Subject: Arm for stacking cartons at the end of our packing lines

We pack dry food in cartons at nine sites and stack most of them by hand. We want a four-axis palletizing robot arm to take over, and would buy 300 a year for our own sites and our sister companies. We run the machines ourselves and pay for every repair.

The arm must carry 10 kg, gripper and carton together, at 1,900 mm from its turning axis. Cartons measure up to 600 x 400 mm, and many are open on top, so they must stay upright all the way, also when the power fails. The arm must then stay where it is. Pallets stand all round it, so it needs a full turn with no dead sector. The three main axes should reach 140°/s and the gripper's turn 360°/s. It should return to a place within ±0.5 mm.

It bolts to the floor on a pad of 750 x 600 mm, sockets included. Our hoist limits the arm to 420 kg. The air is dusty and floors are hosed nearby, so we need IP54. Work runs in two shifts.

Grippers have the ISO 9409-1-100-6-M8 pattern, and need two 6 mm air lines, 24 V and six signal lines, brought along the arm. Supply is 400 V three-phase. The control cabinet and the fence are a separate order.

Our fitters must be able to change any motor without lifting the arm off its base, and to grease it without dismantling. Nothing under load may surprise them when they open it.

We aim at about €20,000 for the arm with its cables. We assume that you have milling, turning, grinding, welding, sheet metal, moulding, painting and assembly within reach, and the usual foundries, forges, extruders, gear cutters, spring makers, hardeners and dealers in drives and bearings.

---

## What the line asks of the arm

Reach and a level carton set the layout. The hoist's 420 kg sets how the weight is balanced. The price and the repairs argue for few drives and repeated parts.

| Question | Taken | What loses, and why |
|---|---|---|
| Kind of arm | Column, shoulder, elbow | A gantry over the same circle spans 3.8 m and stands among the pallets |
| Carton upright | Two parallelograms | A driven wrist tilt needs a fifth motor and reducer, and can tip a carton on a fault |
| Elbow drive | Reducer in the elbow | A rod from the column takes 21 kg off the elbow, 21 x 9.81 x 0.8 = 165 N m at the shoulder, but adds a third linkage to maintain |
| Balance | Spring cylinder | A counterweight 0.4 m behind the shoulder needs 821 / (9.81 x 0.4) = 209 kg, which breaks the mass limit |

## Arm lengths that stay clear of a flat linkage

The shoulder stands 180 mm ahead of the turning axis and the flange 160 mm ahead of the wrist. Arms of 800 and 790 mm, opened to 172°, span 1,586 mm, so the reach is 180 + 1,586 + 160 = 1,926 mm.

A parallelogram loses its hold when it falls flat. The front crank stands 41° above level, so a forearm kept between 20° up and 112° down stays at least 21° away. The rear crank stands 26° up, and a shoulder range of -47° to +98° from upright leaves 17°. Rubber buffers end the travel before castings meet.

At the raised stop the elbow's peak puts 1,392 / (0.244 x sin 20°) = 17 kN into the top link. Its eye hangs 37 mm outside the bearing, so the 25 mm pin sees 17,000 x 37 / 1,534 = 410 MPa at the bearing's edge. That calls for 42CrMo4. A full-speed crash adds 18 x 2.9² / 2 = 76 J. Over the 3.2° left before castings meet, that is another 1,350 N m on average and brings the pin to about 810 MPa, above this steel's yield of about 750 MPa. At the hanging stop only 1.7° are left, and the pin sees about 900 MPa. Pins or buffers have to grow before release. All four link pivots use this same pin, with two 33005 tapered rollers and a pair of spacers ground for light preload, which removes play.

## Carrying the arm's weight on springs

Stretched out, the arm with its load weighs on the shoulder with about 1,000 N m (estimated masses). Unaided, that would use nearly all of the drive's rated 1,107 N m.

Two nested springs give 14.1 + 9.1 = 23.2 N/mm. At full stretch they are squeezed by 266 mm and pull with 6.2 kN on a 133 mm lever: 821 N m. The motor holds the rest, about 180 N m. With the arm leaning fully back the springs pull harder than the weight, and the motor holds about 400 N m (estimate).

At the forward end the piston squeezes a polyurethane ring. A full-speed crash pulls there with about 70 kN (estimate, to be tested), so column, barrel and the balancer's cover are of ductile iron. The cover takes the same force through its nose; that too is to be tested. Plain cast iron could crack there, and the springs behind it would break out.

## A full turn with the cables through the middle

A hollow reducer lets twelve leads and tubes rise through a 50 mm sleeve. A fixed stop, 27 mm wide, against a 24 mm block at 185 mm radius would end the turn 8° short each way. The stop is therefore a swinging dog, which the block pushes aside so that the column passes 180° both ways.

## What each axis needs and gets

Rated torque is motor torque x ratio x 0.8.

| Axis | Needs | Rated / peak | Speed |
|---|---|---|---|
| Column, 1.5 kW, 139:1 | 193 kg m² (850 J at full speed) started in 0.5 s: 1,150 N m | 535 / 1,605 N m | 170°/s |
| Shoulder, 3 kW, 145:1 | 117 kg m² (450 J) started in 0.4 s: 810, plus 180 held | 1,107 / 3,321 N m | 159°/s |
| Elbow, 1.5 kW, 121:1 | Wrist and load 21 x 9.81 x 0.79 = 163, forearm 24 x 9.81 x 0.395 = 93; 18 kg m² started in 0.3 s: 174 N m | 464 / 1,392 N m | 166°/s |
| Flange, 0.4 kW, 43:1 | 600 x 400 carton, 0.43 kg m², started in 0.1 s: 32 N m | 43 / 117 N m | 429°/s |

The energies and the wrist's and forearm's masses are estimates. Bought cycloidal reducers carry the joints on their own main bearings. Column and elbow share one motor type, which saves a spare. Every motor has a spring brake.

## Making 300 a year

Sand casting suits the hollow, curved arms: cores form the cable room, and patterns are affordable at this volume. A die can't draw those hollows, and welded boxes would need many plates, jigs and stress relief. The castings get 1.2° of draft or more on most walls, and 3 mm of stock on most machined faces.

| Pieces | Material | Process |
|---|---|---|
| Base, bridge, elbow plate, links | Cast iron | Sand cast, machined |
| Column, balancer barrel and cover, elbow stub | Ductile iron | Sand cast, machined |
| Lower arm, forearm, wrist housing | Aluminium A356 | Cored sand casting, machined |
| Link pins, pivot sleeves, wrist spacers, dog pin | 42CrMo4 | Turned, ground |
| Trunnion and lever pins, gear, pinion | 16MnCr5 | Turned, gears hobbed, case-hardened, ground |
| Wrist shaft, washers, bearing spacers, tool flange, cable sleeve | C45 | Turned; running seats ground |
| Stop dog | S355 | Milled |
| Bearing caps, motor adapter, grommet caps | 6061-T6 | Turned |
| Springs | Spring steel | Coiled, peened, preset |
| Brackets and arm covers; saddles and base covers | S355; S235 | Laser cut, bent where needed |

Lower arm, forearm and wrist are of aluminium, because the shoulder has to swing them. It swings the elbow plate and the links too; in iron these cost less and stay slim, but put more weight on the shoulder. The wide pilots of column and forearm that set a gear mesh are ground. The carriers' seats in the lower arm set none, and are milled with 0.16 mm of play.

Motors, reducers, bearings, seals, buffers, sockets and couplings are bought.

## Leads and air that flex at three joints

Leads and tubes run inside the arms and cross shoulder, elbow and wrist in slit corrugated conduits, 34.5 and 28.5 mm across. Clamps and screwed caps hold their ends, so a damaged conduit comes off without unplugging the leads. The wrist ends in two air couplings and an M12 socket.

## Assembly, and what the fitters will open

1. Reducer 1 goes into the column and the column onto the base. Its carrier screws and the cable sleeve are fitted from below on a turn-over stand.
2. Shoulder drive, lower arm, forearm and wrist follow, then the harness clamps.
3. The spring pack is screwed up in a press and goes into the barrel. A sleeve on its rod lands on the cover's gland 2 mm beyond the shortest working span, so the pack holds itself when the cover is undone, provided that the rod has first been released from the arm. Once the pack is in, the sockets of the cover's eight screws are filled with steel-filled epoxy, and so is that of the piston's screw, before the cap closes the barrel's rear end.
4. Bridge, links and elbow plate go on last, then covers and sockets.

Motors 1 to 3 come off from outside with their gears. Motor 4 comes down out of the wrist with its adapter and reducer, after the tool flange. Two M12 screws in the barrel's end take the springs' pull off the lever pin.

## Check against the brief

- **10 kg at 1,900 mm:** reach met, 1,926 mm; the torques cover 10 kg with the estimated masses.
- **Carton upright:** met by the links, with or without power.
- **Arm stays put without power:** a brake on every axis; holding to be tested.
- **Full turn:** met.
- **140 and 360°/s:** designed for 159 and 429°/s or more. The four motors then turn at 3,070 to 3,950 rpm, above their rated 3,000, so their top speeds must be confirmed in the order and tested.
- **±0.5 mm:** to be tested.
- **Pad 750 x 600 mm:** met, about 650 x 544 mm with sockets.
- **420 kg:** met by estimate, 370 kg; to be weighed.
- **IP54:** to be tested. It covers drives, pivots, plugs and connector box. The tower and the hollow arms hold only cables, air tubes and an earth terminal, and drain.
- **Two shifts:** life to be tested.
- **Gripper pattern, air, 24 V and signals, 400 V:** met. The flange's rim is the standard's 125 mm across. A rim of 116 mm would clear the screws too, but would take only grippers that centre on the 63 mm pilot, not those that centre on the rim.
- **Motor changes and greasing:** met with grippers that centre on the pilot. Partly missed with those that centre on the flange's rim: they cover the grease plug of axis 4 there, and must come off before it is greased. This stays open: the plug has to move off the rim, to a spot that no gripper covers. Changing reducer 1, however, means lifting the arm.
- **Safe opening:** partly missed. The spring pack holds itself only once its rod is released from the arm; before that, the springs would push the cover out if its screws were undone. The filled sockets of these eight screws prevent that. The piston's screw, behind the cap on the barrel's rear end, would let the springs throw the piston back, so its socket is filled too. The lever and trunnion pins hold the springs' pull as well, and nothing on the arm says so yet: a plate on the barrel must call for the two M12 screws before any of these pins is drawn. Fitters change the balancer whole; that makes a dearer spare. The motors of shoulder and elbow take their brakes with them, so the arm must be strapped before either comes off, and a yellow plate on the casting beside each motor says so. Also missed is a hold for the straps: lower arm and forearm need eyes, so that straps can hold them both up and down wherever a dead motor has left them. Where the eyes sit, what the straps are tied to, and the eyes' size for the weight and for the springs' pull have to be worked out.
- **€20,000:** not costed; dealers' and foundries' prices and our shop hours still have to be added up. Links instead of a fifth drive, sand castings, one shared motor type and four equal pivots serve it.

Known weak spots:

- A full-speed crash costs the stop dog, the balancer's needle bearings, a crushed buffer or, as drawn, a bent link pin, depending on the axis and the end.
- The shoulder's and elbow's conduits touch in some poses and may chafe; look there at the run-in. Their loops need a new route or a guard.
- The tool flange fits closely on both a pilot and a dowel, so about one in eight may need easing (estimate). The dowel should sit in the carrier and enter a slot in the flange, as it does at base and shoulder.
- Small shrinkage voids may remain in the bridge, the top link and the barrel's rear end; feeders and chills there must be agreed with the foundry.

The model that follows still lacks the eyes for the straps and the other changes named above. I hold back its release until they are settled.

design.py (build123d, millimetres) builds the pieces and their assembly, and ends with product, the parts list, where each made piece names the folder of its shop programs. Its other words: bodies: what moves as one, the first standing still; joins: how the copies of a body hold; joints: a tree, each at 0 in the pose drawn; stops: copies that meet at the end of a range; loops: pins that close a linkage; couples: gears, screws, belts and cables; followers: pushed along until they touch; springs: their two ends; cables: drawn only; order: each copy with the way it comes from, and how far; show: about six seconds of the product at work; stands: false if it is held, hung or bolted down; mounted: what a wall, door or bench holds; pushed: stays until it is moved on; carries: the load of its use; yearly: how many are made in a year; spec: the ratings, loads, sizes and flows of such a product; turn: leaves its place by turning; drives: what moves each axis; tools: tool points with their payload. Part 1 of 6:

FILE: design.py
"""Four-axis palletizing robot: 1,900 mm reach, 10 kg payload, two levelling parallelograms and a spring balancer.

The arm points to -x. Pieces of the arm are drawn in the side plane: their z runs along the joint axes toward the near side (-y).
An outline is a list of corners (x, y, radius); around(x, y, radius) in it wraps a boss.
"""
import functools
import math
from collections import namedtuple

from build123d import *


def around(x, y, radius):
    return (x, y, radius, "centre")


def polar(radius, angle, centre=(0, 0)):
    return (centre[0] + radius * math.cos(math.radians(angle)), centre[1] + radius * math.sin(math.radians(angle)))


def circle_of(radius, count, start=0, centre=(0, 0)):
    return [polar(radius, start + k * 360 / count, centre) for k in range(count)]


# ---- Skeleton, as (x, z)
SHOULDER = (-180, 450)
ARM_LENGTH, ARM_ANGLE = 800, 56
FOREARM_LENGTH, FOREARM_ANGLE = 790, 175
ELBOW = polar(ARM_LENGTH, ARM_ANGLE, SHOULDER)
WRIST = polar(FOREARM_LENGTH, FOREARM_ANGLE, ELBOW)
REAR_CRANK, FRONT_CRANK = (364, 178), (-184, 160)
TOOL_OFFSET, TOOL_DROP = -160, 172
TRUNNION = (196, 434)
LEVER = (-37, -128)  # the balancer's pin, in the lower arm's frame
ANCHOR = (SHOULDER[0] + REAR_CRANK[0], SHOULDER[1] + REAR_CRANK[1])
LEVER_PIN = polar(math.hypot(*LEVER), ARM_ANGLE + math.degrees(math.atan2(LEVER[1], LEVER[0])), SHOULDER)
BALANCER_ANGLE = math.degrees(math.atan2(TRUNNION[1] - LEVER_PIN[1], TRUNNION[0] - LEVER_PIN[0]))
BALANCER_SPAN = math.dist(TRUNNION, LEVER_PIN)
BALANCER_PLANE, REAR_LINK_PLANE, TOP_LINK_PLANE = 58, 65, 78
SHOULDER_BACK, SHOULDER_FORWARD = -47, 98  # from upright
ELBOW_SHUT, ELBOW_OPEN = 40, 172  # between the arms
FOREARM_UP, FOREARM_DOWN = 20, 112  # from level
ARM_STRETCHED = ELBOW_OPEN - 90 - FOREARM_UP  # the lean at which the elbow has its whole range
PAYLOAD = 10

# ---- Shop sizes
DRAFT, STOCK, LEAD_IN, EDGE, RIM_BLEND = 1.2, 3, 0.8, 0.5, 3
PITCH = {3: 0.5, 4: 0.7, 5: 0.8, 6: 1, 8: 1.25, 10: 1.5, 12: 1.75, 14: 1, 16: 2}
FINE = 14  # M14x1, the thread of the air couplings and of the tool socket
TAP_DRILL = {3: 2.5, 4: 3.3, 5: 4.2, 6: 5, 8: 6.8, 10: 8.5, 12: 10.2, 14: 13, 16: 14}
CLEARANCE = {3: 3.4, 4: 4.5, 5: 5.5, 6: 6.6, 8: 9, 10: 11, 12: 13.5, 16: 17.5}
HEAD = {3: 5.5, 4: 7, 5: 8.5, 6: 10, 8: 13, 10: 16, 12: 18, 16: 24}  # ISO 4762
HEX_KEY = {3: 2.5, 4: 3, 5: 4, 6: 5, 8: 6, 10: 8, 12: 10, 16: 14}
SUNK_HEAD = 2.24  # ISO 10642, times the thread
SLIP = 0.04  # off a shaft's diameter; a bought spigot is h7 and is drawn with the same play
MILLED_PLAY = 0.12  # more play in a seat that is too wide for the boring head and sets no gear mesh; those that set one are ground
SLEEVE_PRESS, BUSH_PRESS, DOWEL_PRESS = 0.06, 0.08, 0.02  # twice what their sizes stray
PORT = 10  # grease fill and drain plugs, M10
WASHER = {8: (8.4, 16, 1.6), 12: (13, 24, 2.5)}  # ISO 7089, 300 HV
DOWEL, FLANGE_DOWEL, BRIDGE_DOWEL = (8, 20), (5, 12), (8, 28)  # ISO 2338
DOWEL_TRAVEL = 2  # a dowel that only clocks a piece stands in a slot, which points at the pilot or dowel that centres it
GAUGE_PIN, WITNESS = 6, (3, 0.5)  # an axis is at zero when a gauge pin enters both its holes, or its two witness marks meet
Buffer = namedtuple("Buffer", "d high screw stud")
Pad = namedtuple("Pad", "long wide thick")
SHOULDER_BUFFER, ELBOW_BUFFER = Buffer(50, 30, 10, 15), Buffer(50, 40, 10, 15)  # polyurethane
TURN_BUFFER, RAISE_BUFFER, HANG_BUFFER = Pad(35, 45, 12), Pad(40, 55, 12), Pad(65, 20, 12)  # polyurethane, bonded on

# ---- Bought drives, with catalogue sizes
Motor = namedtuple("Motor", "frame length pilot circle screw shaft shaft_length key flange newton_metres kg")
SHOULDER_MOTOR = Motor(130, 268, 110, 145, 8, 22, 55, 6, 14, 9.55, 13.0)
AXIS_MOTOR = Motor(110, 220, 95, 130, 8, 19, 40, 6, 12, 4.8, 7.0)  # axes 1 and 3
WRIST_MOTOR = Motor(60, 150, 50, 70, 4, 14, 30, 5, 8, 1.27, 1.8)
MOTOR_SPIGOT, MOTOR_PEAK, EFFICIENCY, END_THREAD, CARRIER_THREAD = 3, 3, 0.8, 19, 24
Reducer = namedtuple("Reducer", "body depth flange thick circle screw count carrier face motor nose ratio kg")
SHOULDER_REDUCER = Reducer(224, 50, 268, 15, 246, 8, 16, 200, 29, 82, 20, 145, 24.0)
ELBOW_REDUCER = Reducer(184, 48, 222, 12, 203, 8, 16, 168, 42, 74, 20, 121, 14.0)
ELBOW_JACKS = circle_of(ELBOW_REDUCER.circle / 2, 4, -22.5)
WRIST_REDUCER = Reducer(83, 22, 111, 13, 102, 4, 12, 66, 35, 56, 10, 43, 2.0)
WRIST_REDUCER_SKIRT = (94, 32)
Groups = namedtuple("Groups", "small small_radius small_step large large_radius large_step start")
SHOULDER_SCREWS = Groups(8, 88, 13, 12, 68, 21, 78)  # three groups of six small and two large
ELBOW_SCREWS = Groups(6, 72, 14, 10, 57, 23, 119)
TURN_DOWEL, SHOULDER_DOWEL, ELBOW_DOWEL, WRIST_DOWEL = polar(108, 60), polar(80, 18), polar(65, 179), (27, 0)  # they clock the carriers
RING_BODY, RING_D, RING_SPIGOT, RING_RATIO = 300, 334, 280, 34.86  # the hollow reducer of axis 1
RING_BOTTOM, LUG_BOTTOM, LUG_TOP, RING_TOP, LUG_GAP = 124, 148, 169, 190, 35
RING_SCREWS = circle_of(158.5, 16)
CARRIER_D, CARRIER_SCREWS = 256, circle_of(108, 12, 15)
TUBE_D, TUBE_BORE, TUBE_FLANGE, TUBE_BOTTOM = 80, 64, 124, 160
MODULE, GEAR_TEETH, PINION_TEETH, BACKLASH = 2, 96, 24, 0.08
GEAR_LEVEL, GEAR_WIDTH, GEAR_HUB, GEAR_SCREWS = 203, 16, (88, 25), circle_of(54, 6)
PINION_WIDTH, PINION_HUB, PINION_NECK, PINION_WASHER = 18, 36, (24, 3), (24, 5)
TURN_MOTOR_ANGLE, TURN_MOTOR_LEVEL = 17 * 360 / GEAR_TEETH, 245
TURN_MOTOR = polar(MODULE * (GEAR_TEETH + PINION_TEETH) / 2, TURN_MOTOR_ANGLE)
Bearing = namedtuple("Bearing", "bore d width short cage", defaults=(0, 0))  # a tapered roller's cup is so much shorter than its cone, and its cage needs a bore so wide
LINK_BEARING, HUB_BEARING = Bearing(25, 47, 17, 3, 44), Bearing(35, 62, 21, 4, 59)  # 33005 and 33007
# The spacers of a pair are ground to its measured bearings, for 0.03 of preload: the screw's force goes through cones and spacer, not through the rollers
LINK_CONE_SPACER, LINK_CUP_SPACER, HUB_CONE_SPACER, HUB_CUP_SPACER = Bearing(25.2, 30, 3), Bearing(41, 46.8, 3), Bearing(35.2, 41, 4), Bearing(56, 61.8, 4)
SHIM = Bearing(56, 62, 0.5)  # picked to set the wrist bearings
GEAR_BEARING, NEEDLES, NEEDLE_FLOOR = Bearing(80, 100, 10), Bearing(25, 32, 18), 1.3  # 6816; HK 2518 RS, and BK 2518 RS with a closed end
LINK_SEAL, HUB_SEAL, WRIST_SEAL, SLEEVE_SEAL = Bearing(30, 40, 7), Bearing(42, 55, 7), Bearing(45, 62, 7), Bearing(60, 80, 8)  # DIN 3760
SEAL_SHOULDER = 5  # the bore of the shoulder behind a seal is so much wider than the shaft
NEEDLE_SEAT = NEEDLES.d - 0.04  # N6: a drawn cup takes its size from its seat
LUG_THICK, EARTH_WASHER = 0.8, Bearing(5.3, 10, 0.6)  # an earth lead's ring terminal and its DIN 6798 washer
ORING_CORD, GROOVE_WIDTH, GROOVE_DEPTH = 2, 2.5, 1.6  # 20% squeeze, 79% fill
# The harness: the diameter of each lead, and its place in the bundles that pass axis 1, shoulder and elbow, and the wrist
Lead, (RISER, ARM_BUNDLE, WRIST_BUNDLE) = namedtuple("Lead", "d places"), range(3)
POWER = [Lead(11.5, [(12.5, 1.5)]), Lead(13, [(3, 11.5)]), Lead(11.5, [(-10, 8), (-0.5, 7.5)]), Lead(9.5, [(3, -13), (7.5, -4.5), (5.5, -1)])]
ENCODERS = [Lead(6.5, [(12, -9)]), Lead(6.5, [(3.5, -4)]), Lead(6.5, [(-1.5, 1.5), (9, 4.5)]), Lead(6.5, [(-6, -13.5), (-2, -3), (1, 7)])]
EARTH_LEAD, TOOL_CABLE = Lead(4, [(-15.5, -4), (-5.5, -10)]), Lead(6.5, [(-9, -2.5), (-9.5, 2.5), (-6, 4)])
AIR_TUBES = [Lead(6, [(-3, -6.5), (0.5, -10.5), (-0.5, -7.5)]), Lead(6, [(-12, -9.5), (-9, -4.5), (-6.5, -3.5)])]
WIRES, LANE_SPREAD, ARM_CONDUIT, WRIST_CONDUIT = [*POWER, *ENCODERS, EARTH_LEAD, TOOL_CABLE], 1.15, 34.5, 28.5  # slit corrugated polyamide, NW 29 and NW 23
FITTING = Bearing(6, 17, 18)  # an air coupling or the tool socket: its lead, its hexagon and its thread's length
CARRIER_SEAL, TURN_CARRIER_SEAL, GREASE_WAY = 28, 190, 8  # the diameters that O-rings close in on the carriers' faces

# ---- Base
BASE_SIDE, BASE_CORNER, BASE_PLATE = 544, 39, 28
FOOT_X, FOOT_Y, FOOT_RELIEF, ARCH_WIDTH, ARCH_HEIGHT = 174, 184, 6, 284, 20
FLOOR_NEAR, FLOOR_FAR, FLOOR_DOWEL = 203, 247, 12
TOWER_R, TOWER_TOP, TOWER_CEILING, TOWER_WALL, TOWER_BLEND = 172, 120, 98, 11, 6
TUNNEL_INNER, TUNNEL_TOP, TUNNEL_FOOT, TUNNEL_ROOF, TUNNEL_WALL, TUNNEL_FLOOR = 137, 112, 147, 115, 9, 39
DUCT_TOP, BOX_FRONT, BOX_STEP, BOX_REAR, BOX_HALF = 104, 228, 271, 333, 80
BOX_BOTTOM, BOX_TOP, BOX_LOW, BOX_WALL = 12, 200, 187, 9
HATCH_HALF, HATCH, HATCH_SCREWS = 128, (356, 272), [polar(166.5, a) for a in (35, 145, 215, 325)]
DRAIN_ANGLE, DRAIN_RADIUS, DRAIN_LEVEL = 30, 90, 108  # axis 1 drains to the far side of the tower
BASE_EARTH, EARTH_BOSS, EARTH_SEAT = (36, 124), (9, 6), 20  # y and z; radius and height; the bare seat of a lug
PLATE_SCREWS = [(237, -152), (246, -171)]
BULKHEAD, BULKHEAD_HOLE, BASE_GROMMET = (205, 62), 50, (53, 16)  # x of its rear face and z of its hole: it seals the box from the tower
TOWER_DRAINS, TOWER_DRAIN = [(x, 0) for x in (-140, 0, 140)], 8  # in the bottom cover
AIR_ANGLE, AIR_LEVELS, AIR_PAD = 40, (52, 78), (26, 94)  # the gripper's air enters the tower, outside the sealed box: the pad's width and top
# The column's stop block pushes a swinging dog aside, which lets axis 1 pass 180 degrees both ways before a buffer meets the trough's wall.
# The dog bears the drive's peak without a set. A crash bends its ductile waist, which takes the 850 J of full speed and reach in 10 degrees, its nose still on the block; it is then renewed
DOG_PIVOT, DOG_LENGTH, DOG_HALF, DOG_HUB_R, DOG_BOTTOM, DOG_THICK, DOG_SWING = (298, 0), 113, 14, 21, 165, 46, 15
DOG_WAIST, DOG_BUFFER_AT, DOG_NOSE = (8.5, 66), 44, (27, 82)  # half the waist's width and its end; the nose's diameter, and that of the relief round it, which the block sweeps
DOG_PIN_D, DOG_PIN_DEPTH, DOG_SEAT, DOG_PLAY, DOG_BOSS = 25, 36, 41, 0.2, (24, 112)  # pin, walls and floor bear the 50 kN on the nose that bend the dog
TROUGH_BOTTOM, TROUGH_BACK, TROUGH_MOUTH, TURN_GAUGE = 140, (286, 48), [(237, 57), (215, 61)], (262, 65)  # the mouth leaves a bent dog its room
SOCKET_OPENING, SOCKET_LEVEL, SOCKET_PLATE = (116, 132), 102, (152, 164)
SOCKET_PLATE_SCREWS = [(u, v) for u in (-68, 68) for v in (-74, 0, 74)]
SOCKETS, SOCKET_CUTOUT, SOCKET_SCREWS = [(-30, -11), (30, -11)], (35, 86), (32, 103)  # heavy-duty size 16 B, upright
SOCKET_SIZE, SOCKET_FOOT, SOCKET_INSERT = (43, 113, 29), 4, 18
SOCKET_LEVER = [(38, 14, 2), (63, 14, 3), (63, 24, 3), (36, 37, 6), (26, 37, 3), (26, 30, 2), (38, 28, 2)]  # from the socket's middle, and above the plate
BATTERY_AT, BATTERY_OPENING, BATTERY_PLATE = (281, 102), (72, 122), (96, 146)
BATTERY_PLATE_SCREWS = [(u, v) for u in (-41, 41) for v in (-56, 56)]
BOARD, BOARD_SCREWS, STANDOFF, STANDOFF_D, STANDOFF_THREAD = (66, 116, 1.6), [(u, v) for u in (-28, 28) for v in (-53, 53)], 8, 4.2, 6
BOARD_SOCKET, CELL_ROWS, CELL_PEGS, PEG_D = (0, -52), (39, 16, -7, -30), ((-23.25, 6), (23.25, -6)), 2.64  # Keystone 2460 holders
NAMEPLATE, NAMEPLATE_AT, NAMEPLATE_SCREWS = (82, 46, 1), (281, 134), [(u, v) for u in (-36, 36) for v in (-18, 18)]
WARNING_PLATE, WARNING_REACH = (36, 30, 1), (113, 94)  # it calls for straps before a motor comes off with its brake; its distance from the shoulder's and the elbow's axis
COVER_SHEET, BRACKET_SHEET = 3, 4
GASKET_SHEET, GASKET_FITTED = 3, 2  # closed-cell EPDM
SLEEVE_D, SLEEVE_SEAT, SLEEVE_BORE, SLEEVE_COLLAR, SLEEVE_TOP = 60, 63, 50, (68, 6), 281
SLEEVE_CONE, SLEEVE_LAND = (56, 5.5), 30  # the 20 degree lead-in of DIN 3760, and the length that is hardened
SLEEVE_CAP_R, SLEEVE_CAP_THICK, SLEEVE_SKIRT, SLEEVE_LINER = 51, 4, (48.5, 9), (45, 14)  # it roofs the seal and lines the sleeve's mouth: the skirt's inner radius and drop; the liner's bore and length

# ---- Column and yoke bridge
FLOOR_BOTTOM, FLOOR_TOP, SKIRT_R, CHAMBER_R, CHAMBER_TOP, GEAR_ROOF = 219, 233, 168, 134, 223, 208
FLOOR_OUTLINE = [(-222, -40, 18), (-174, -58, 30), around(0, 0, 182), (72, -174, 60), (243, -174, 10), (243, 44, 6), around(*TURN_GAUGE, 13), (226, 78, 20), (84, 190, 40), (-218, 190, 14)]
HUB_STEPS, HUB_CORE, HUB_MOUTH = ((78, 254), (62, 268), (47, 275)), 70, (84, 8)  # the sleeve's seal is driven into the top step from above, through a cast cone
SLEEVE_SEAL_LEVEL = HUB_STEPS[2][1] - 2 - SLEEVE_SEAL.width
FLOOR_BOSS, FLOOR_BOSS_STEPS = (72, -52), ((27, 256), (19, 261))
PINION_POCKET, PINION_FLOOR = 62, 199
COLUMN_PORTS = [polar(115, 5), polar(115, 210), polar(115, 290)]
STOP_BLOCK, STOP_BOTTOM, STOP_ROOT = (-221, -160, 12), 196, (24, 214)  # x from, to, and half its width; half the width and the z of the step that it stands on
BRACKET_PAD, BRACKET_PAD_TOP = (-76, -158, 52, 48), 247  # centre and size
CHEEK_NEAR, CHEEK_FAR, CHEEK_R, CHEEK_FLOOR, CHEEK_PORTS = 28, 100, (143, 147), 84, circle_of(98, 6, 0, SHOULDER)[:4]
LEG_SECTIONS = [(221, -215, -48, -12, 184), (300, -277, -48, 24, 138), (402, -315, -52, 32, 97)]  # z, x from, to, y from, to
LEG_RIB, LEG_RIBS = [(180, 221, 1), (190, 221, 1), (190, 340, 8), (111, 356, 1), (135, 297, 1)], ((-196, -184), (-76, -64))  # y and z; x from, to
LEG_WALL, LEG_ROOF, LEG_WINDOW = 11, 372, (66, 122, 243, 290)
LEG_CORNER, LEG_CORE_CORNER = 14, 3  # the wall is even round the corners
LEG_PANEL, LEG_PANEL_DEPTH = [(34, 237, 4), (146, 237, 4), (123, 300, 30), (106, 342, 5), (46, 342, 5)], 2  # y and z
RIM_PAD, RIM_BOSSES, MARK_ANGLE, MARK, MARK_LEDGE = (66, 42), [(159, 84), (203, 90)], 204, (36, 22, 4), (6, 9)  # y and pitch; angle and y; the ledge's thickness and height
SHOULDER_GAUGE, GAUGE_LUG = 174, (13, 32, 56)  # its radius on the lower arm; the lug's radius and y from, to
YOKE_FRONT, YOKE_REAR, YOKE_HALF, YOKE_WALL, YOKE_SPLIT, YOKE_KNEE, YOKE_FOOT, YOKE_FLOOR = 138, 245, 135, 27, 492, 313, 118, 250
GUSSET = [(50, 221, 1), (150, 221, 1), (150, 410, 1), (56, 258, 30)]
# A rib braces the yoke's far arm on the hub against the forward stop's pull, between the barrel and the motor of axis 1
YOKE_RIB_AT, YOKE_RIB_ANGLE, YOKE_RIB_LENGTH, YOKE_RIB_THICK, YOKE_RIB_TOPS = (52, 10), 22, 106, 22, (264, 340)  # its z at the hub and at the arm
BRIDGE_TOP, BRIDGE_FLAT, BRIDGE_KNEE, BRIDGE_CEILING, BRIDGE_INNER_FLAT, BRIDGE_INNER_KNEE = 593, 79, 540, 571, 58, 524
BRIDGE_POCKET, BRIDGE_FLANGE, BRIDGE_SCREW_PITCH, BRIDGE_SCREW_HALF = (86, 20), 12, 56, 125
YOKE_EDGE = 5
ANCHOR_R, ANCHOR_NECK, BRIDGE_SCALLOP = 41, 6, 39

# ---- Lower arm: x from shoulder to elbow, y forward
ARM_PARTING, ARM_WALL, ARM_NEAR, ARM_HUB_R, ARM_HEAD_R, ARM_BLEND = 55, 9, 122, 128, 107, 5
ARM_HUB_FAR, ARM_HUB_FLOOR, LEVER_R, LEVER_FACE, LEVER_GAP = -2, 20, 43, 112, 44
ARM_OUTLINE = [around(0, 0, ARM_HUB_R), around(*LEVER, LEVER_R), (84, -98, 150), (170, -81, 250), (400, -74, 900), (650, -71, 90), (730, -106, 70),
               around(ARM_LENGTH, 0, ARM_HEAD_R), (540, 104, 1500), (200, 114, 900)]
ARM_SECTIONS = [  # x; y of the rear edge, the near flat from and to, the front edge; z of the rear edge, front edge, near and far face; far chamfer
    (-135, -200, -185, 58, 140, 100, 78, 110, -2, 4), (10, -200, -185, 58, 140, 100, 78, 110, -2, 4), (72, -160, -135, 58, 140, 100, 78, 110, -2, 4),
    (105, -125, -92, 64, 138, 92, 79, 110, -2, 4), (140, -105, -62, 74, 134, 85, 80, 113, -2, 4), (165, -98, -48, 78, 131, 83, 79, 118, -20, 22),
    (188, -94, -40, 80, 128, 85, 79, 122, -24, 24), (330, -90, -38, 74, 121, 86, 81, 122, -10, 22), (560, -85, -36, 63, 114, 87, 83, 122, 20, 18),
    (650, -92, -24, 72, 116, 86, 85, 122, 30, 13), (700, -118, 0, 82, 120, 92, 90, 122, 30, 5), (735, -130, -110, 108, 125, 95, 95, 105, 30, 4),
    (915, -130, -112, 112, 125, 95, 95, 105, 30, 4)]
ARM_CORE_CHAMFER = 4
ARM_POCKET = [(73, 112, 10), around(0, 0, 116), (-99, 62, 1), (-170, 62, 1), (-170, -150, 1), (-79, -150, 1), (-79, -104, 28), (-43, -76, 30), (-41, -32, 40),
              (-56, 14, 36), (-24, 49, 36), (73, 49, 10)]
ARM_RAMP = [(-150, 21, 1), (-100, 21, 20), (-52, 31, 60), (22, 80, 60), (66, 96, 1), (66, 130, 1), (-150, 130, 1)]  # x and z of the front wall
ARM_WINDOW = [(98, 3, 14), (69, 3, 10), (13, -36, 12), (11, -96, 12), (52, -90, 50), (97, -40, 50)]
ARM_FORK = [(-120, -60, 2), (-120, -200, 2), (60, -200, 2), (60, -125, 2), (6, -108, 10), (-12, -82, 20), (-50, -78, 10)]  # the rod eye swings here
ARM_BLOCK_ROOM = [(125, 14, 2), (125, 39, 2), (-18, 39, 26), (-44, 12, 26), (-31, -30, 30), (-31, -68, 8), (3, -68, 8), (3, -31, 12), (66, 14, 14)]
ARM_SLOT = (-14, 22, 36, 54)  # y and z of the slot in the hub's block
ARM_HEAD_FAR, ARM_HEAD_FLOOR, ARM_RECESS_R = 30, 72, 98
HEAD_RELIEF, HEAD_RELIEF_FLOOR = 77.5, 55  # the top link sweeps over the head when the forearm hangs
ARM_PADS, ARM_PAD_TOP = [[(250, -62, 2), (312, -78, 200), (352, -79, 5), (366, -58, 2)], [(462, -58, 2), (474, -80, 6), (500, -81, 60), (560, -58, 2)]], 101
ARM_NOTCH = [(346, -96, 2), (440, -96, 2), (412, -61, 20), (374, -61, 20)]  # between the pads: the rear link's eye swings into it while the ring buffer is squeezed
STOP_LEAD, OVERRUN = 0.3, 2.3  # degrees from each end of the shoulder's and the forearm's range to its buffer, and the least to the first metal
SHOULDER_BUFFER_LEVEL, BOSS_ROOM = 12, (50, 43)  # half the length and the z of the scoop that clears the bridge's boss
ARM_STOP, ARM_STOP_FAR = [(704, -76, 5), (676, -84, 5), (686, -130, 40)], -52
OPEN_BUFFER, SHUT_BUFFER = (724, -131, -22, -15), (589, 1, -28, 42)  # x, y and z of the foot of an elbow buffer, and its heading; they are met 2 and 1.5 degrees past the range
SHUT_POST, ELBOW_GAUGE = (62, 56), (229, -36)  # the post's length and width; the angle and z of the gauge hole
ARM_COVERS, ARM_COVER_SCREWS, HAND_HOLE = [(275, 15), (508, 12)], (79, 55), (58, 38)
ARM_CABLE_HOLES, CABLE_HOLE, ENTRY_PAD_R = [(230, 35), (400, 45)], 40, 36
ENTRY_GROMMET, GROMMET_LIP = (CABLE_HOLE + 2, 18), 3  # diameter and length
ENTRY_CAP, ENTRY_RECESS, ENTRY_SCREWS = Bearing(36, 68, 12), (49, 2.5), circle_of(29, 3, 90)  # it holds a grommet by its lip, and a conduit's end in its mouth
ARM_EARTH = (272, 15)  # inside, under the lower hand hole
ARM_PLUG, ARM_PLUG_BOSS = polar(80, 137), (10, 5)  # the boss's radius and height
COVER_WIDTH, COVER_END, BRACKET_BEND = 68, 48, 4
UPPER_RISER, UPPER_ANGLE, UPPER_FLANGE, LOWER_RISER, LOWER_ANGLE, LOWER_FLANGE = (56, 97), 60, 36, (-53, -83), 42, 33
# A joggled bracket on the cheek's rim carries two clamps: one ends the twist of axis 1, and from the other the shoulder's loop stands up in a bow, clear of cheek and motor at every lean
HARNESS_AT, HARNESS_BENDS, HARNESS_ANGLE, HARNESS_LENGTH, HARNESS_FOOT = (-36, 80, 486), (80, 158), 25, 198, (66, 52)  # its foot's length and near edge
HARNESS_SCREWS, HARNESS_PAD, RISER_CLAMP_AT, LOOP_CLAMP_AT = [(18, -10), (18, 38)], (36, 64), (52, 14), (182, 0)

# ---- Forearm: x from elbow to wrist, y downward
FOREARM_PARTING, FOREARM_WALL, FOREARM_HUB_R, FOREARM_FACE, FOREARM_FLOOR, NOSE_R, NOSE_HALF = -15, 8, 118, 8, -46, 44, 37
FOREARM_OUTLINE = [around(0, 0, FOREARM_HUB_R), (230, -101, 3000), (500, -75, 4000), around(FOREARM_LENGTH, 0, NOSE_R), (520, 46, 2500), (280, 69, 1500)]
FOREARM_SECTIONS = [  # x; y of the top edge, the flat from and to, the bottom edge; z of the near and far face; drop of the top and bottom chamfer
    (-125, -140, -124, 124, 140, 7, -62, 12, 12), (90, -135, -116, 112, 130, 7, -62, 12, 14), (130, -122, -101, 82, 112, 8, -68, 14, 22),
    (200, -114, -94, 68, 98, 12, -76, 15, 25), (365, -100, -81, 47, 75, 21, -69, 15, 26), (535, -84, -64, 33, 60, 31, -58, 15, 26),
    (718, -64, -44, 28, 56, 41, -43, 15, 26), (744, -64, -43, 29, 57, 36, -36, 13, 22),
    (840, -64, -40, 34, 60, 36, -36, 13, 20)]
NOSE_CORE = 29
HORN_ANGLE, HORN_R, HORN_HALF, HORN_BACK = 55, 96, 28, (12, 80)  # on the nose, inside the wrist's fork: it meets a buffer when the forearm is raised; the angles of its tip and its back
FOREARM_ANVIL = (530, 620, -53)  # x from, to, and y: the top wall is thicker where it meets a buffer when the forearm hangs
FOREARM_OVAL = (410, -15, 76, 55)
FOREARM_LUGS = [[(140, -100, 2), (146, -110, 4), (196, -119, 8), (208, -108, 6), (208, -94, 2)], [(-38, -100, 2), (-56, -147, 4), (-18, -150, 6), (14, -108, 2)]]
FOREARM_LUG_SPANS, FOREARM_BOSS = [(-33, 3), (-47, 3)], (645, -63)
FOREARM_CABLE_HOLES, FOREARM_PORTS = [(310, -12), (480, -12)], circle_of(81, 2, 90)
FOREARM_SADDLE, FOREARM_SADDLE_ANGLE = (160, 45, -77), 25

# ---- Wrist housing: from the wrist pivot, y up
WRIST_BOTTOM, WRIST_WALL, WRIST_GAP, WRIST_FACE, WRIST_BOSS_R, LUG_R = -93, 9, 47, 72, 49, 45
WRIST_OUTLINE = [(-250, WRIST_BOTTOM, 2), (-62, WRIST_BOTTOM, 30), around(0, 0, WRIST_BOSS_R - 1), (-122, 148, 30), around(*FRONT_CRANK, LUG_R - 1), (-250, 140, 2)]
WRIST_SECTIONS = [  # y; x of the front; z of its near and far edge; x of the near and far crease; z of the near and far face
    (-100, -242, 19, -19, -149, -149, 70, -70), (-10, -240, 32, -30, -188, -175, 69, -69), (60, -236, 42, -34, -213, -185, 56, -66),
    (120, -232, 46, -34, -222, -185, 52, -60), (215, -230, 44, -34, -220, -185, 50, -56)]
WRIST_WINDOW = [(-150, 104, 20), (-186, 72, 16), (-143, -50, 20), (-94, -44, 20), (-93, 62, 30)]
WRIST_FAR_TOP, WRIST_ROOF, WRIST_THROAT = 40, 108, -124  # the far wall is low
WRIST_WEB, WRIST_LEDGE = (-93, -85, 42), 22  # the cross wall of the fork: x from, to, and its top; the top of the ledge on it
# The levelling linkage ends at two buffers between forearm and wrist, 3.2 and 1.7 degrees before the top link would meet a casting
RAISE_BUFFER_AT, HANG_BUFFER_AT = 72, (-4, 9)  # from the pivot; along the lug's flat, and z
SEAL_BOSS_R, WRIST_SADDLE = 38, (-84, 0, -86)
SUPPLY_FIN, SUPPLY_PORTS = (-172, -164, -64, 8, -114), [(-50, -100), (-28, -100), (-6, -100)]  # two air lines and the tool cable end in it: x and y from, to, and z; y and z
WRIST_SIDE_PAD = (-237, -200, -82, WRIST_FAR_TOP - 14, -44)  # x and y from, to, and z, on the far front face
NECK_BOTTOM, NECK_R, NECK_BORE, ADAPTER_FLANGE, ADAPTER_ROOF = -119, (55.5, 66), 92, 5, 18
# Axis 4 is filled at the tool flange's rim, through a way in the carrier; air and old grease leave by a port in the adapter's roof, behind a hole in the wrist's far wall
FILL_WAY, FILL_D, FILL_THREAD, FILL_LEVELS = (26, 60), 4, 6, (5.5, 10)  # its radius and angle on the flange; the z of the port's mouth and of its end
OUTLET_DROP, OUTLET_RADIUS, OUTLET_ACCESS = 9, 30, 18
WRIST_BOSSES = [(-246, -73, 24), (-248, -73, -30), (-235, 115, 26)]
NECK_RIB, RIB_SCREW = (-230, 9), -102  # x of its front and half its width; y
NECK_PLUG = (-160, -102, 67)  # a blind hole for a gripper's bracket
FLANGE_D, FLANGE_THICK, FLANGE_NECK, FLANGE_NECK_HIGH = 125, 11, 85, 4
TOOL_CIRCLE, TOOL_PILOT, TOOL_DOWEL = 100, (63, 6), 8  # ISO 9409-1-100-6-M8
FLANGE_SCREWS = circle_of(23, 6, 30)

# ---- Elbow plate and levelling links
PLATE_PARTING, PLATE_HALF, PLATE_WEB, PLATE_HUB_R, PLATE_FAR, PLATE_HUB_FACE, PLATE_BOSS_R = 142, 16, 6, 50, 105, 174, (45, 43)
PLATE_OUTLINE = [around(0, 0, PLATE_HUB_R - 1), (155, 107, 380), around(*REAR_CRANK, PLATE_BOSS_R[1] - 1), (330, 212, 40), (-150, 199, 40),
                 around(*FRONT_CRANK, PLATE_BOSS_R[0] - 1), (-88, 86, 200)]
PLATE_POCKET = [(-138, 185, 9), (-143, 126, 9), (-72, 96, 160), (-38, 36, 8), (0, 60, 50), (50, 33, 8), (150, 126, 330), (318, 158, 9), (316, 197, 9)]
PLATE_WINDOW = [(-80, 151, 14), (-92, 134, 10), (-42, 82, 25), (8, 85, 40), (52, 75, 30), (134, 132, 18), (126, 159, 16)]
PLATE_BOSS_CONE = (21, 15)  # the far end of the rear boss passes over the lower arm's edge: its radius and height
SHELF_SCREWS = [(-114, 185), (-63, 185)]
PLATE_TOOLING_HOLE = (53, 55)  # behind the hub
LINK_HALF, LINK_WEB, LINK_FLANGE, EYE_HALF, EYE_PAD, TOP_EYE_R, REAR_EYE_R = 20, 5, 10, 21, 17, 37, (26, 24)
TOP_LINK_HALF = 25
TOP_LINK_OUTLINE = [around(0, 0, TOP_EYE_R), (32, -TOP_LINK_HALF, 16), (FOREARM_LENGTH - 32, -TOP_LINK_HALF, 16), around(FOREARM_LENGTH, 0, TOP_EYE_R), (FOREARM_LENGTH - 32, TOP_LINK_HALF, 16), (32, TOP_LINK_HALF, 16)]
REAR_LINK_OUTLINE = [around(0, 0, REAR_EYE_R[0]), (426, -304, 660), around(ARM_LENGTH, 0, REAR_EYE_R[1]), (428, -188, 690)]
REAR_LINK_POCKET = [(14, -27, 8), (420, -284, 630), (ARM_LENGTH - 16, -30, 8), (ARM_LENGTH - 33, -3, 8), (424, -194, 680), (31, 0, 8)]
REAR_LINK_STUD = (398, -152, 7, 32)
PIVOT_BOSS, PIVOT_LIP, PIVOT_GAP, PIN_SEAT, PIN_HEAD = 53, 10, 6, 25, (31, 5)  # the pins bear the 17 kN that the elbow's drive puts in the top link against a buffer
PIN_LEAD_IN = 1.5
PIN_WASHER, STUB_WASHER = (30, 7), (44, 8)
CAP_THICK = 6
Cap = namedtuple("Cap", "d spigot length bore screws jacks plug recess", defaults=(0,))
LINK_STACK, HUB_STACK = 2 * LINK_BEARING.width + LINK_CONE_SPACER.width, 2 * HUB_BEARING.width + HUB_CONE_SPACER.width
LINK_CONE = PIVOT_BOSS - PIVOT_LIP - LINK_STACK  # from a cap's flange to the outer cone
HUB_CONE = PLATE_HUB_FACE - PLATE_FAR - PIVOT_LIP - HUB_STACK
LINK_CAP = Cap(79, LINK_BEARING.d, LINK_CONE + LINK_BEARING.short, LINK_BEARING.cage, circle_of(33.5, 3, 90), circle_of(33.5, 2, 75), polar(13, 38))
HUB_CAP = Cap(91, HUB_BEARING.d, HUB_CONE + HUB_BEARING.short, HUB_BEARING.cage, circle_of(40.5, 6, 90), circle_of(40.5, 2, 62), (0, 0))
WRIST_CAP = Cap(94, HUB_BEARING.d, 3 - SHIM.width, SHIM.bore, circle_of(41, 3, 90), [], (0, 0), 1)
STUB_D, STUB_FLANGE, WRIST_CONE, SHAFT_HEAD, SHAFT_PILOT = 154, 10, 48, (39, 3), 5  # the wrist's cones begin so far from the middle
SHELF_LEVEL, SHELF_LEG, SHELF_DROP = 239, (-123, -54), 172
SHELF_OUTLINE, SHELF_LIP = [(-5, -153, 6), (-5, -80, 12), (-69, -26, 60), (-160, -26, 60)], (28, 30)
SHELF_FRONT, SHELF_SADDLES = ((-228, -136), (-198, -40)), [(-41, -118, 0), (-194, -94, -17)]
Saddle = namedtuple("Saddle", "radius high pitch length")
HOSE_SADDLE, WIDE_SADDLE, RISER_SADDLE, SADDLE_WIDTH, SADDLE_SHEET = Saddle(16, 28, 54, 68), Saddle(18, 38, 56, 68), Saddle(22, 44, 64, 76), 25, 2  # the larger two hold the harness
INSERT_SQUEEZE, INSERT_LIP = 1, 3  # the rubber in a harness saddle
GUIDE_WIDTH, GUIDE_SHEET, GUIDE_FOOT, GUIDE_HIGH, GUIDE_REACH = 46, 3, 41, 39, 66
GUIDE_SCREWS = [(u, v) for u in (-15, 15) for v in (8, 24)]

# ---- Balancer: x along the barrel from the trunnions
BARREL_R, BARREL_WALL, BARREL_FRONT, BARREL_REAR, BARREL_MOUTH, BARREL_LIP = 97, 8, -160, 222, 164, 24
BARREL_BOSS, BARREL_LUG = (26, 106), (14, 108, 10)
JACK_THREAD, JACK_HOLES = 12, circle_of(62, 2)  # two screws put in here push the piston and take the springs' pull off the lever pin
COVER_FLANGE, COVER_SCREWS, COVER_JACKS, COVER_RECESS, COVER_FACE = 12, circle_of(89.5, 8, 22.5), circle_of(89.5, 2), (100, 84, 46), (152, 1)
COVER_DEPTH, NOSE_D, GREASE_ROOM, COVER_NIPPLE = 78, 88, 30, (0, 35)  # the rod runs in two bushes in the cover's nose, with grease between them
ROD_D, BUSH_D, BUSH_LENGTH, BUSH_COLLAR, PISTON_D, PISTON_THICK, PISTON_HUB = 25, 36, 30, (42, 4), 160, 10, 18
WIPER, GLAND, GLAND_SCREWS = Bearing(ROD_D, 33, 5), (60, 12), circle_of(25.5, 3, 30)
NIPPLE_EXTENSION = (8, 30)  # across flats, and long: it brings the cover's nipple out of the slot beside the gland
# The forward stop of the shoulder: the piston squeezes this polyurethane ring by 11 in the 5 degrees to the first metal, and it takes 450 J at 70 kN
RING_BUFFER = Bearing(BUSH_COLLAR[0] - 1, NOSE_D, 40)
Spring = namedtuple("Spring", "outer wire coils free")
OUTER_SPRING, INNER_SPRING, SPRING_LONGEST = Spring(158, 14, 9, 490), Spring(124, 11, 11, 478), 340  # the outer is wound right-hand and the inner left-hand, so that their coils can't mesh
SPRING_STEP, SPRING_PLAY, ROD_SPIGOT, ROD_THREAD, ROD_STUD = 6, 2, 6, 16, 55  # stud and piston screw yield at 141 kN or more
ROD_FLATS = (22, 16, 8)  # across, long, and from the rear end: the rod is tightened to its eye by them, with 200 N m
EYE_R, EYE_WIDTH, EYE_NECK = 32, 38, 56
STOP_SLEEVE, PACK_PLAY = (30, 3), 2  # the sleeve lands on the gland so far beyond the shortest span, and then holds the springs by itself
SHORTEST_SPAN = math.dist(TRUNNION, SHOULDER) - math.hypot(*LEVER)
FORWARD_SPAN = math.dist(TRUNNION, polar(math.hypot(*LEVER), 90 + SHOULDER_FORWARD + STOP_LEAD + math.degrees(math.atan2(LEVER[1], LEVER[0])), SHOULDER))
SPRING_SEAT, ROD_START = BARREL_FRONT + SPRING_STEP, EYE_NECK + STOP_SLEEVE[1]
ROD_LENGTH = round(SHORTEST_SPAN - ROD_START + SPRING_SEAT + SPRING_LONGEST - PISTON_HUB + ROD_SPIGOT)
PISTON_SEAT = -BALANCER_SPAN + ROD_START + ROD_LENGTH + PISTON_HUB - ROD_SPIGOT
SPRING_FITTED = round(PISTON_SEAT - SPRING_SEAT, 2)
NOSE_END = round(PISTON_SEAT + BALANCER_SPAN - FORWARD_SPAN - PISTON_HUB - RING_BUFFER.width - BARREL_FRONT, 1)
TRUNNION_FACE, TRUNNION_FLANGE, TRUNNION_SEAT = 137, (102, 8), 36
TRUNNION_SCREWS, TRUNNION_JACKS, TRUNNION_DOWEL = circle_of(45, 4, 45), circle_of(44, 2, 90), (-32, 0)
LEVER_FLANGE, LEVER_PIN_LENGTH, LEVER_JACKS = (78, 7), 96, circle_of(31, 2, 126)
LEVER_SCREWS = [polar(31, 126 + 36 * k) for k in range(10) if k % 5]


# ======== Features
Hole = namedtuple("Hole", "at out d depth tap thread ream sink", defaults=(0, 0, False, 0))
Facing = namedtuple("Facing", "at out d stock inner", defaults=(STOCK + 1, 0))
Bore = namedtuple("Bore", "at out d depth cored lead fit", defaults=(0, LEAD_IN, True))
Slot = namedtuple("Slot", "at out along width travel depth")
Bend = namedtuple("Bend", "start end angle radius")
UP, DOWN, NEAR, FAR = (0, 0, 1), (0, 0, -1), (0, -1, 0), (0, 1, 0)

FOOT = (Align.CENTER, Align.CENTER, Align.MIN)


def outline(corners, inset=0.0):
    """A closed wire of straights and tangent arcs, counter-clockwise, drawn in by inset."""
    if sum(a[0] * b[1] - b[0] * a[1] for a, b in zip(corners, corners[1:] + corners[:1])) < 0:
        corners = corners[::-1]

    def heading(a, b):
        way = Vector(b[0] - a[0], b[1] - a[1])
        return way.normalized().rotate(Axis.Z, -math.degrees(math.asin((b[2] - a[2]) / way.length)))

    left = lambda v: Vector(-v.Y, v.X)
    posts = [(c[0], c[1], c[2] if len(c) > 3 else 0) for c in corners]
    ways = [heading(a, b) for a, b in zip(posts, posts[1:] + posts[:1])]
    arcs = []
    for k, corner in enumerate(corners):
        come, go, centre, radius = ways[k - 1], ways[k], Vector(corner[0], corner[1]), corner[2]
        turn = math.atan2(come.cross(go).Z, come.dot(go))
        if len(corner) > 3:
            turn, radius = turn % math.tau, radius - inset
        else:
            radius = math.copysign(max(radius - inset * math.copysign(1, turn), min(radius, 2) / 2), turn)
            centre += (left(come) + left(go)) * ((radius + inset) / (1 + come.dot(go)))
        arcs.append([centre - left(come).rotate(Axis.Z, math.degrees(turn) * f) * radius for f in (0, 0.5, 1)])
    edges = []
    for arc, following, way in zip(arcs, arcs[1:] + arcs[:1], ways):
        assert (following[0] - arc[2]).dot(way) > 0, f"radii overlap near {arc[2]}"
        edges += [Edge.make_three_point_arc(*arc), Edge.make_line(arc[2], following[0])]
    return Wire(edges)


def oblong(x0, x1, y0, y1, radius):
    return [(x0, y0, radius), (x1, y0, radius), (x1, y1, radius), (x0, y1, radius)]


def centred(x, y, length, width, radius):
    return oblong(x - length / 2, x + length / 2, y - width / 2, y + width / 2, radius)


def rounded_off(solid, levels, radius):
    edges = [e for e in solid.edges() if any(all(abs((e @ t).Z - z) < 1e-4 for t in (0, 0.5, 1)) for z in levels)]
    return solid.fillet(radius, edges) if radius else solid


def slab(corners, z0, z1, parting=None, inset=0.0, edge=0, draft=DRAFT, on=Plane.XY):
    """An outline extruded from z0 to z1: with draft from the parting, if one is given, and with its free edges rounded."""
    if parting is None:
        solid = Solid.extrude(Face(Pos(0, 0, z0) * outline(corners, inset)), (0, 0, z1 - z0))
    else:
        levels = [z0, parting, z1] if z0 < parting < z1 else [z0, z1]
        solid = Solid.make_loft([Pos(0, 0, z) * outline(corners, inset + abs(z - parting) * math.tan(math.radians(draft))) for z in levels], ruled=True)
    return on * rounded_off(solid, [z for z in (z0, z1) if z != parting], edge)


def spun(profile, on=Plane.XY):
    """A profile of (radius, z) turned about z."""
    return on * Solid.revolve(Face(Wire.make_polygon([(r, 0, z) for r, z in profile])), 360, Axis.Z)


def drum(x, y, radius, z0, z1, parting=None, edge=0, on=Plane.XY):
    """A round boss or core, with draft from the parting."""
    levels = [z0, parting, z1] if parting is not None and z0 < parting < z1 else [z0, z1]
    wall = [(radius - (0 if parting is None else abs(z - parting) * math.tan(math.radians(DRAFT))), z) for z in levels]
    return on * Pos(x, y) * rounded_off(spun([(0, z0), *wall, (0, z1)]), [z for z in (z0, z1) if z != parting], edge)


def skin(sections, inset=0.0):
    """A ruled loft through (plane, outline) sections."""
    return Solid.make_loft([plane * outline(corners, inset) for plane, corners in sections], ruled=True)


def spigot_radius(seat):
    """The radius of what slips into a seat of this diameter."""
    return (seat - SLIP) / 2


def tapped(at, out, size, thread, through=False):
    return Hole(at, out, TAP_DRILL[size], thread + (0 if through else 2 * PITCH[size]), size, thread)


def cutter(feature):
    """The room that a facing, bore, slot or hole takes out of a piece."""
    if isinstance(feature, Slot):
        return slab([around(u * feature.travel / 2, 0, feature.width / 2) for u in (-1, 1)], -feature.depth, 0.5, on=Plane(feature.at, feature.along, feature.out))
    mouth = Plane(feature.at, z_dir=feature.out)
    if isinstance(feature, Facing):
        return spun([(feature.inner / 2, 0), (feature.d / 2, 0), (feature.d / 2, feature.stock), (feature.inner / 2, feature.stock)], mouth)
    r = feature.d / 2
    if isinstance(feature, Bore):
        top = [(r, -feature.lead), (r + feature.lead, 0), (r + feature.lead, 0.5)] if feature.lead else [(r, 0.5)]
        return spun([(0, -feature.depth), (r, -feature.depth), *top, (0, 0.5)], mouth)
    wall = [(0, -feature.depth - r * math.tan(math.radians(31))), (r, -feature.depth)]
    if feature.tap:
        wall += [(r, -feature.thread)] * (feature.thread < feature.depth) + [(feature.tap / 2, -feature.thread)]
    top = wall[-1][0]
    wall += [(top, top - feature.sink / 2), (feature.sink / 2, 0), (feature.sink / 2, 0.5)] if feature.sink else [(top, 0.5)]
    return spun([*wall, (0, 0.5)], mouth)


def machine(*groups):
    """Cuts each group of features out of the piece that is being built."""
    for features in groups:
        add([cutter(f) for f in features], mode=Mode.SUBTRACT)


def blend(cut, radius, where):
    """Rounds the edges that a cut has left on the piece that is being built; where picks them by their boxes."""
    wall = cut.shells()[0]
    fillet([e for e in edges() if where(e.bounding_box()) and all(wall.distance_to(e @ t) < 1e-3 for t in (0.1, 0.5, 0.9))], radius)


def on_plane(plane, points, z=0):
    return [tuple(plane.from_local_coords((*p, z))) for p in points]


def screw_groups(g, centre=(0, 0)):
    """The small and the large screws of a reducer's carrier."""
    middles = [g.start + 120 * k for k in range(3)]
    return ([polar(g.small_radius, m + (k - 2.5) * g.small_step, centre) for m in middles for k in range(6)],
            [polar(g.large_radius, m + (k - 0.5) * g.large_step, centre) for m in middles for k in range(2)])


def case_screws(reducer, centre=(0, 0)):
    return circle_of(reducer.circle / 2, reducer.count, 180 / reducer.count, centre)


def motor_screws(motor, centre=(0, 0), angle=0):
    return circle_of(motor.circle / 2, 4, 45 + angle, centre)


def pivot_core(seal):
    return seal.bore + SEAL_SHOULDER - 2 * STOCK


def pivot_seats(at, out, boss=PIVOT_BOSS, bearing=LINK_BEARING, seal=LINK_SEAL):
    """From a cap's face inward: the seat of the cups, room for the inner cage, the seal's seat, and its shoulder."""
    down, cored = lambda depth: tuple(Vector(at) - Vector(out) * depth), pivot_core(seal)
    cups, cage = boss - PIVOT_LIP - bearing.short, boss - PIVOT_LIP + 1
    return [Bore(at, out, bearing.d, cups, cored), Bore(down(cups), out, bearing.cage, cage - cups, cored, 0, False), Bore(down(cage), out, seal.d, seal.width, cored),
            Bore(down(cage + seal.width), out, seal.bore + SEAL_SHOULDER, boss - cage - seal.width + 2, cored, 0, False)]


def dowel_hole(at, out, dowel=DOWEL):
    """A dowel is pressed into it to half its length."""
    return Hole(at, out, dowel[0] - DOWEL_PRESS, dowel[1] / 2 + 3, ream=True)


def dowel_slot(at, out, along, depth=DOWEL[1] / 2 + 2):
    """It holds a dowel across its width and leaves it free along its length."""
    return Slot(at, out, along, DOWEL[0] + SLIP, DOWEL_TRAVEL, depth)


def witness(at, out):
    return Hole(at, out, *WITNESS)


def buffer_hole(face, buffer):
    return tapped(tuple(face.origin), tuple(face.z_dir), buffer.screw, buffer.stud + 3)


def oring_bore(pilot):
    return pilot + 3


def groove(at, out, pilot):
    """The face groove of the O-ring round a pilot."""
    middle = oring_bore(pilot) + ORING_CORD
    return Facing(tuple(Vector(at) - Vector(out) * GROOVE_DEPTH), out, middle + GROOVE_WIDTH, GROOVE_DEPTH + 0.5, middle - GROOVE_WIDTH)


def cap_holes(cap, plane):
    return [tapped(p, tuple(plane.z_dir), 4, 10) for p in on_plane(plane, cap.screws)]


# ======== Castings: each is drawn as it leaves the sand, with its stock, and then machined
SIDE = Plane.XZ
LEAN = math.tan(math.radians(DRAFT))
NAMEPLATE_FACE = Plane((NAMEPLATE_AT[0], -BOX_HALF + (NAMEPLATE_AT[1] - BASE_PLATE) * LEAN, NAMEPLATE_AT[1]), (1, 0, 0), (0, -1, LEAN))
BATTERY_FACE = Plane((BATTERY_AT[0], BOX_HALF - (BATTERY_AT[1] - BASE_PLATE) * LEAN, BATTERY_AT[1]), (-1, 0, 0), (0, 1, LEAN))
SOCKET_FACE = Plane((BOX_REAR - (SOCKET_LEVEL - BASE_PLATE) * LEAN, 0, SOCKET_LEVEL), (0, 1, 0), (1, 0, LEAN))
BOX_INSIDE = BOX_FRONT + BOX_WALL + 3
BASE_EARTH_FACE, BULKHEAD_FACE = Plane((BOX_INSIDE + EARTH_BOSS[1], *BASE_EARTH), DOWN, (1, 0, 0)), Plane((BULKHEAD[0], 0, BULKHEAD[1]), FAR, (-1, 0, 0))
DOG_TOP, TROUGH_FLOOR = DOG_BOTTOM + DOG_THICK, DOG_BOTTOM - STOCK
DRAIN, DRAIN_FACE = polar(DRAIN_RADIUS, DRAIN_ANGLE), Plane((*polar(TOWER_R - 1, DRAIN_ANGLE), DRAIN_LEVEL), UP, (*polar(1, DRAIN_ANGLE), 0))
AIR_FACES = [Plane((*polar(TOWER_R + 2 - (z - BASE_PLATE) * LEAN, AIR_ANGLE), z), (*polar(1, AIR_ANGLE + 90), 0), (*polar(1, AIR_ANGLE), LEAN)) for z in AIR_LEVELS]
QUARTERS = [(u, v) for u in (-1, 1) for v in (-1, 1)]
FLOOR_SCREWS = [(u * a, v * b) for u, v in QUARTERS for a, b in ((FLOOR_NEAR, FLOOR_FAR), (FLOOR_FAR, FLOOR_NEAR))]


def saddle_screws(saddle):
    return [(u * saddle.pitch / 2, 0) for u in (-1, 1)]


def saddle_pad(face, saddle):
    return slab(centred(0, 0, saddle.length + 2, SADDLE_WIDTH + 2 * INSERT_LIP, 4), -20, 0, 0, draft=-DRAFT, on=face)


def saddle_holes(face, saddle):
    return [tapped(p, tuple(face.z_dir), 4, 7.5) for p in on_plane(face, saddle_screws(saddle))]


def entry_pads(faces):
    return [drum(0, 0, ENTRY_PAD_R, -16, 0, -16, edge=1.5, on=face) for face in faces]


def entry_cores(faces):
    return [drum(0, 0, CABLE_HOLE / 2, -22, 22, -22, on=face) for face in faces]


def entry_holes(faces):
    return [tapped(p, DOWN, 4, 9.5) for face in faces for p in on_plane(face, ENTRY_SCREWS)]


def trough():
    """The dog swings in it; each wall lies square to a buffer at the end of the swing."""
    wall = lambda end: polar(DOG_WAIST[0] + TURN_BUFFER.thick, 90 - DOG_SWING, polar(DOG_BUFFER_AT + end * (TURN_BUFFER.long / 2 + 2), 180 - DOG_SWING, DOG_PIVOT))
    half = [(*TROUGH_MOUTH[1], 3), (*TROUGH_MOUTH[0], 4), (*wall(1), 3), (*wall(-1), 6), (DOG_PIVOT[0] + DOG_HUB_R + 3, DOG_HUB_R + 4, 12)]
    return half + [(x, -y, r) for x, y, r in half[::-1]]


def fork_tunnels():
    y0, y1 = TUNNEL_INNER + TUNNEL_WALL, BASE_SIDE / 2 - TUNNEL_WALL - 1
    return [slab(oblong(*sorted((v * y0, v * y1)), TUNNEL_FLOOR, TUNNEL_TOP - TUNNEL_WALL, 8), -TUNNEL_FOOT - 5, TUNNEL_FOOT + 5, on=Plane.YZ) for v in (-1, 1)]


@functools.cache
def base_room():
    """The hollow of tower, duct and connector box."""
    half, floor = BOX_HALF - BOX_WALL - 5, BASE_PLATE + 2
    with BuildPart() as room:
        add(drum(0, 0, TOWER_R - TOWER_WALL, ARCH_HEIGHT - 8, TOWER_CEILING - STOCK, edge=8))
        Box(BASE_SIDE, 2 * HATCH_HALF, BASE_SIDE, mode=Mode.INTERSECT)
        add(slab([(140, floor, 4), (BOX_REAR - BOX_WALL - 5, floor, 4), (BOX_REAR - BOX_WALL - 5, BOX_LOW - BOX_WALL, 4), (BOX_INSIDE, BOX_LOW - BOX_WALL, 4),
                  (BOX_INSIDE, DUCT_TOP - BOX_WALL - 2, 8), (140, DUCT_TOP - BOX_WALL - 2, 4)], -half, half, on=SIDE))
        add(slab(centred(0, 0, *SOCKET_OPENING, 8), -25, 10, on=SOCKET_FACE))
        add(slab(centred(0, 0, *BATTERY_OPENING, 5), -25, 10, on=BATTERY_FACE))
        add(drum(0, 0, SLEEVE_SEAT / 2 - STOCK, TOWER_CEILING - 10, TOWER_TOP + 10))
        add([drum(0, 0, EARTH_BOSS[0], -EARTH_BOSS[1] - 2, STOCK, on=BASE_EARTH_FACE), slab(centred(0, 0, 3 * half, 90, 1), 0, BOX_WALL, on=BULKHEAD_FACE)], mode=Mode.SUBTRACT)
        roof = [slab(oblong(BOX_FRONT, BOX_REAR - BOX_WALL, -y, y, 6), z, BOX_LOW) for y, z in ((half + 1, TROUGH_FLOOR - BOX_WALL + 1), (TROUGH_BACK[1] + 2, TROUGH_BOTTOM))]
        add([*roof, drum(*DOG_PIVOT, *DOG_BOSS, BOX_LOW, edge=3)], mode=Mode.SUBTRACT)
        add(drum(0, 0, BULKHEAD_HOLE / 2, -1, BOX_WALL + 1, on=BULKHEAD_FACE))
    return room.part


@functools.cache
def base_body():
    h, c, top = BASE_SIDE / 2, BASE_SIDE / 2 - BASE_CORNER, BASE_PLATE
    plan = [(x, y, 3) for x, y in ((-c, -h), (c, -h), (h, -c), (h, c), (c, h), (-c, h), (-h, c), (-h, -c))]
    with BuildPart() as base:
        add(slab(plan, -STOCK, top, top))
        # four feet stand clear of the plate; an arch runs in from the front
        add([slab(oblong(-FOOT_X, FOOT_X, -h - 20, h + 20, 2), -STOCK - 1, FOOT_RELIEF, -STOCK - 1, draft=8),
             slab(oblong(-h - 20, h + 20, -FOOT_Y, FOOT_Y, 2), -STOCK - 1, FOOT_RELIEF, -STOCK - 1, draft=8)], mode=Mode.SUBTRACT)
        add(slab(oblong(-h - 30, h - 14, -ARCH_WIDTH / 2, ARCH_WIDTH / 2, 12), FOOT_RELIEF - 1, ARCH_HEIGHT, FOOT_RELIEF - 1, edge=5, draft=8), mode=Mode.SUBTRACT)
        add([slab(oblong(-TUNNEL_FOOT + 8, TUNNEL_FOOT - 8, *sorted((v * (TUNNEL_INNER + 18), v * (h - 13))), 10), FOOT_RELIEF - 1, top - 1, FOOT_RELIEF - 1, edge=5, draft=4)
             for v in (-1, 1)], mode=Mode.SUBTRACT)
        add(drum(0, 0, TOWER_R, top, TOWER_TOP + STOCK, top, edge=6))
        for v in (-1, 1):
            sections = [(Plane.XY.offset(z), oblong(-x, x, *sorted((v * (TUNNEL_INNER + (z - top) * LEAN), v * (h - (z - top) * LEAN))), 6)) for z, x in ((top, TUNNEL_FOOT), (TUNNEL_TOP, TUNNEL_ROOF))]
            add(rounded_off(skin(sections), [TUNNEL_TOP], 5))
        blend(drum(0, 0, TOWER_R, top, TOWER_TOP, top), TOWER_BLEND, lambda box: abs(box.min.Z - top) < 0.1 and box.size.Z < 0.1 and box.size.Y > 20 and box.size.X > 1)
        add(slab(oblong(TOWER_R - 8, TOWER_R + 2, -AIR_PAD[0] / 2, AIR_PAD[0] / 2, 2), top, AIR_PAD[1], top, on=Rot(0, 0, AIR_ANGLE)))
        # duct and connector box
        add(slab(oblong(120, BOX_REAR, -BOX_HALF, BOX_HALF, 4), top, DUCT_TOP, top))
        add(slab(oblong(h - 12, BOX_REAR, -BOX_HALF, BOX_HALF, 4), BOX_BOTTOM, top, top))
        add(slab(oblong(BOX_FRONT - 2, BOX_REAR, -BOX_HALF, BOX_HALF, 4), DUCT_TOP, BOX_LOW, top))
        add(slab(oblong(BOX_FRONT - 2, BOX_STEP + 4, -BOX_HALF, BOX_HALF, 4), BOX_LOW, BOX_TOP, top))
        add(slab(oblong(BOX_FRONT - 2, BOX_STEP + 4, -BOX_HALF, BOX_HALF, 4), BOX_TOP, DOG_TOP, top))  # the trough's walls
        add(slab(oblong(BOX_STEP - 10, TROUGH_BACK[0], -TROUGH_BACK[1], TROUGH_BACK[1], 4), BOX_LOW, DOG_TOP, BOX_LOW))
        add(slab(trough(), TROUGH_FLOOR, DOG_TOP + 1, TROUGH_FLOOR, inset=0.5, draft=-DRAFT), mode=Mode.SUBTRACT)
        add(drum(*DOG_PIVOT, DOG_HUB_R - 2, TROUGH_FLOOR, DOG_BOTTOM + STOCK, TROUGH_FLOOR))
    return base.part


@functools.cache
def base_casting():
    with BuildPart() as base:
        add(base_body())
        add([base_room(), *fork_tunnels()], mode=Mode.SUBTRACT)
        for tunnel in fork_tunnels():
            blend(tunnel, RIM_BLEND, lambda box: box.size.X < TUNNEL_FOOT / 2)
    return base.part
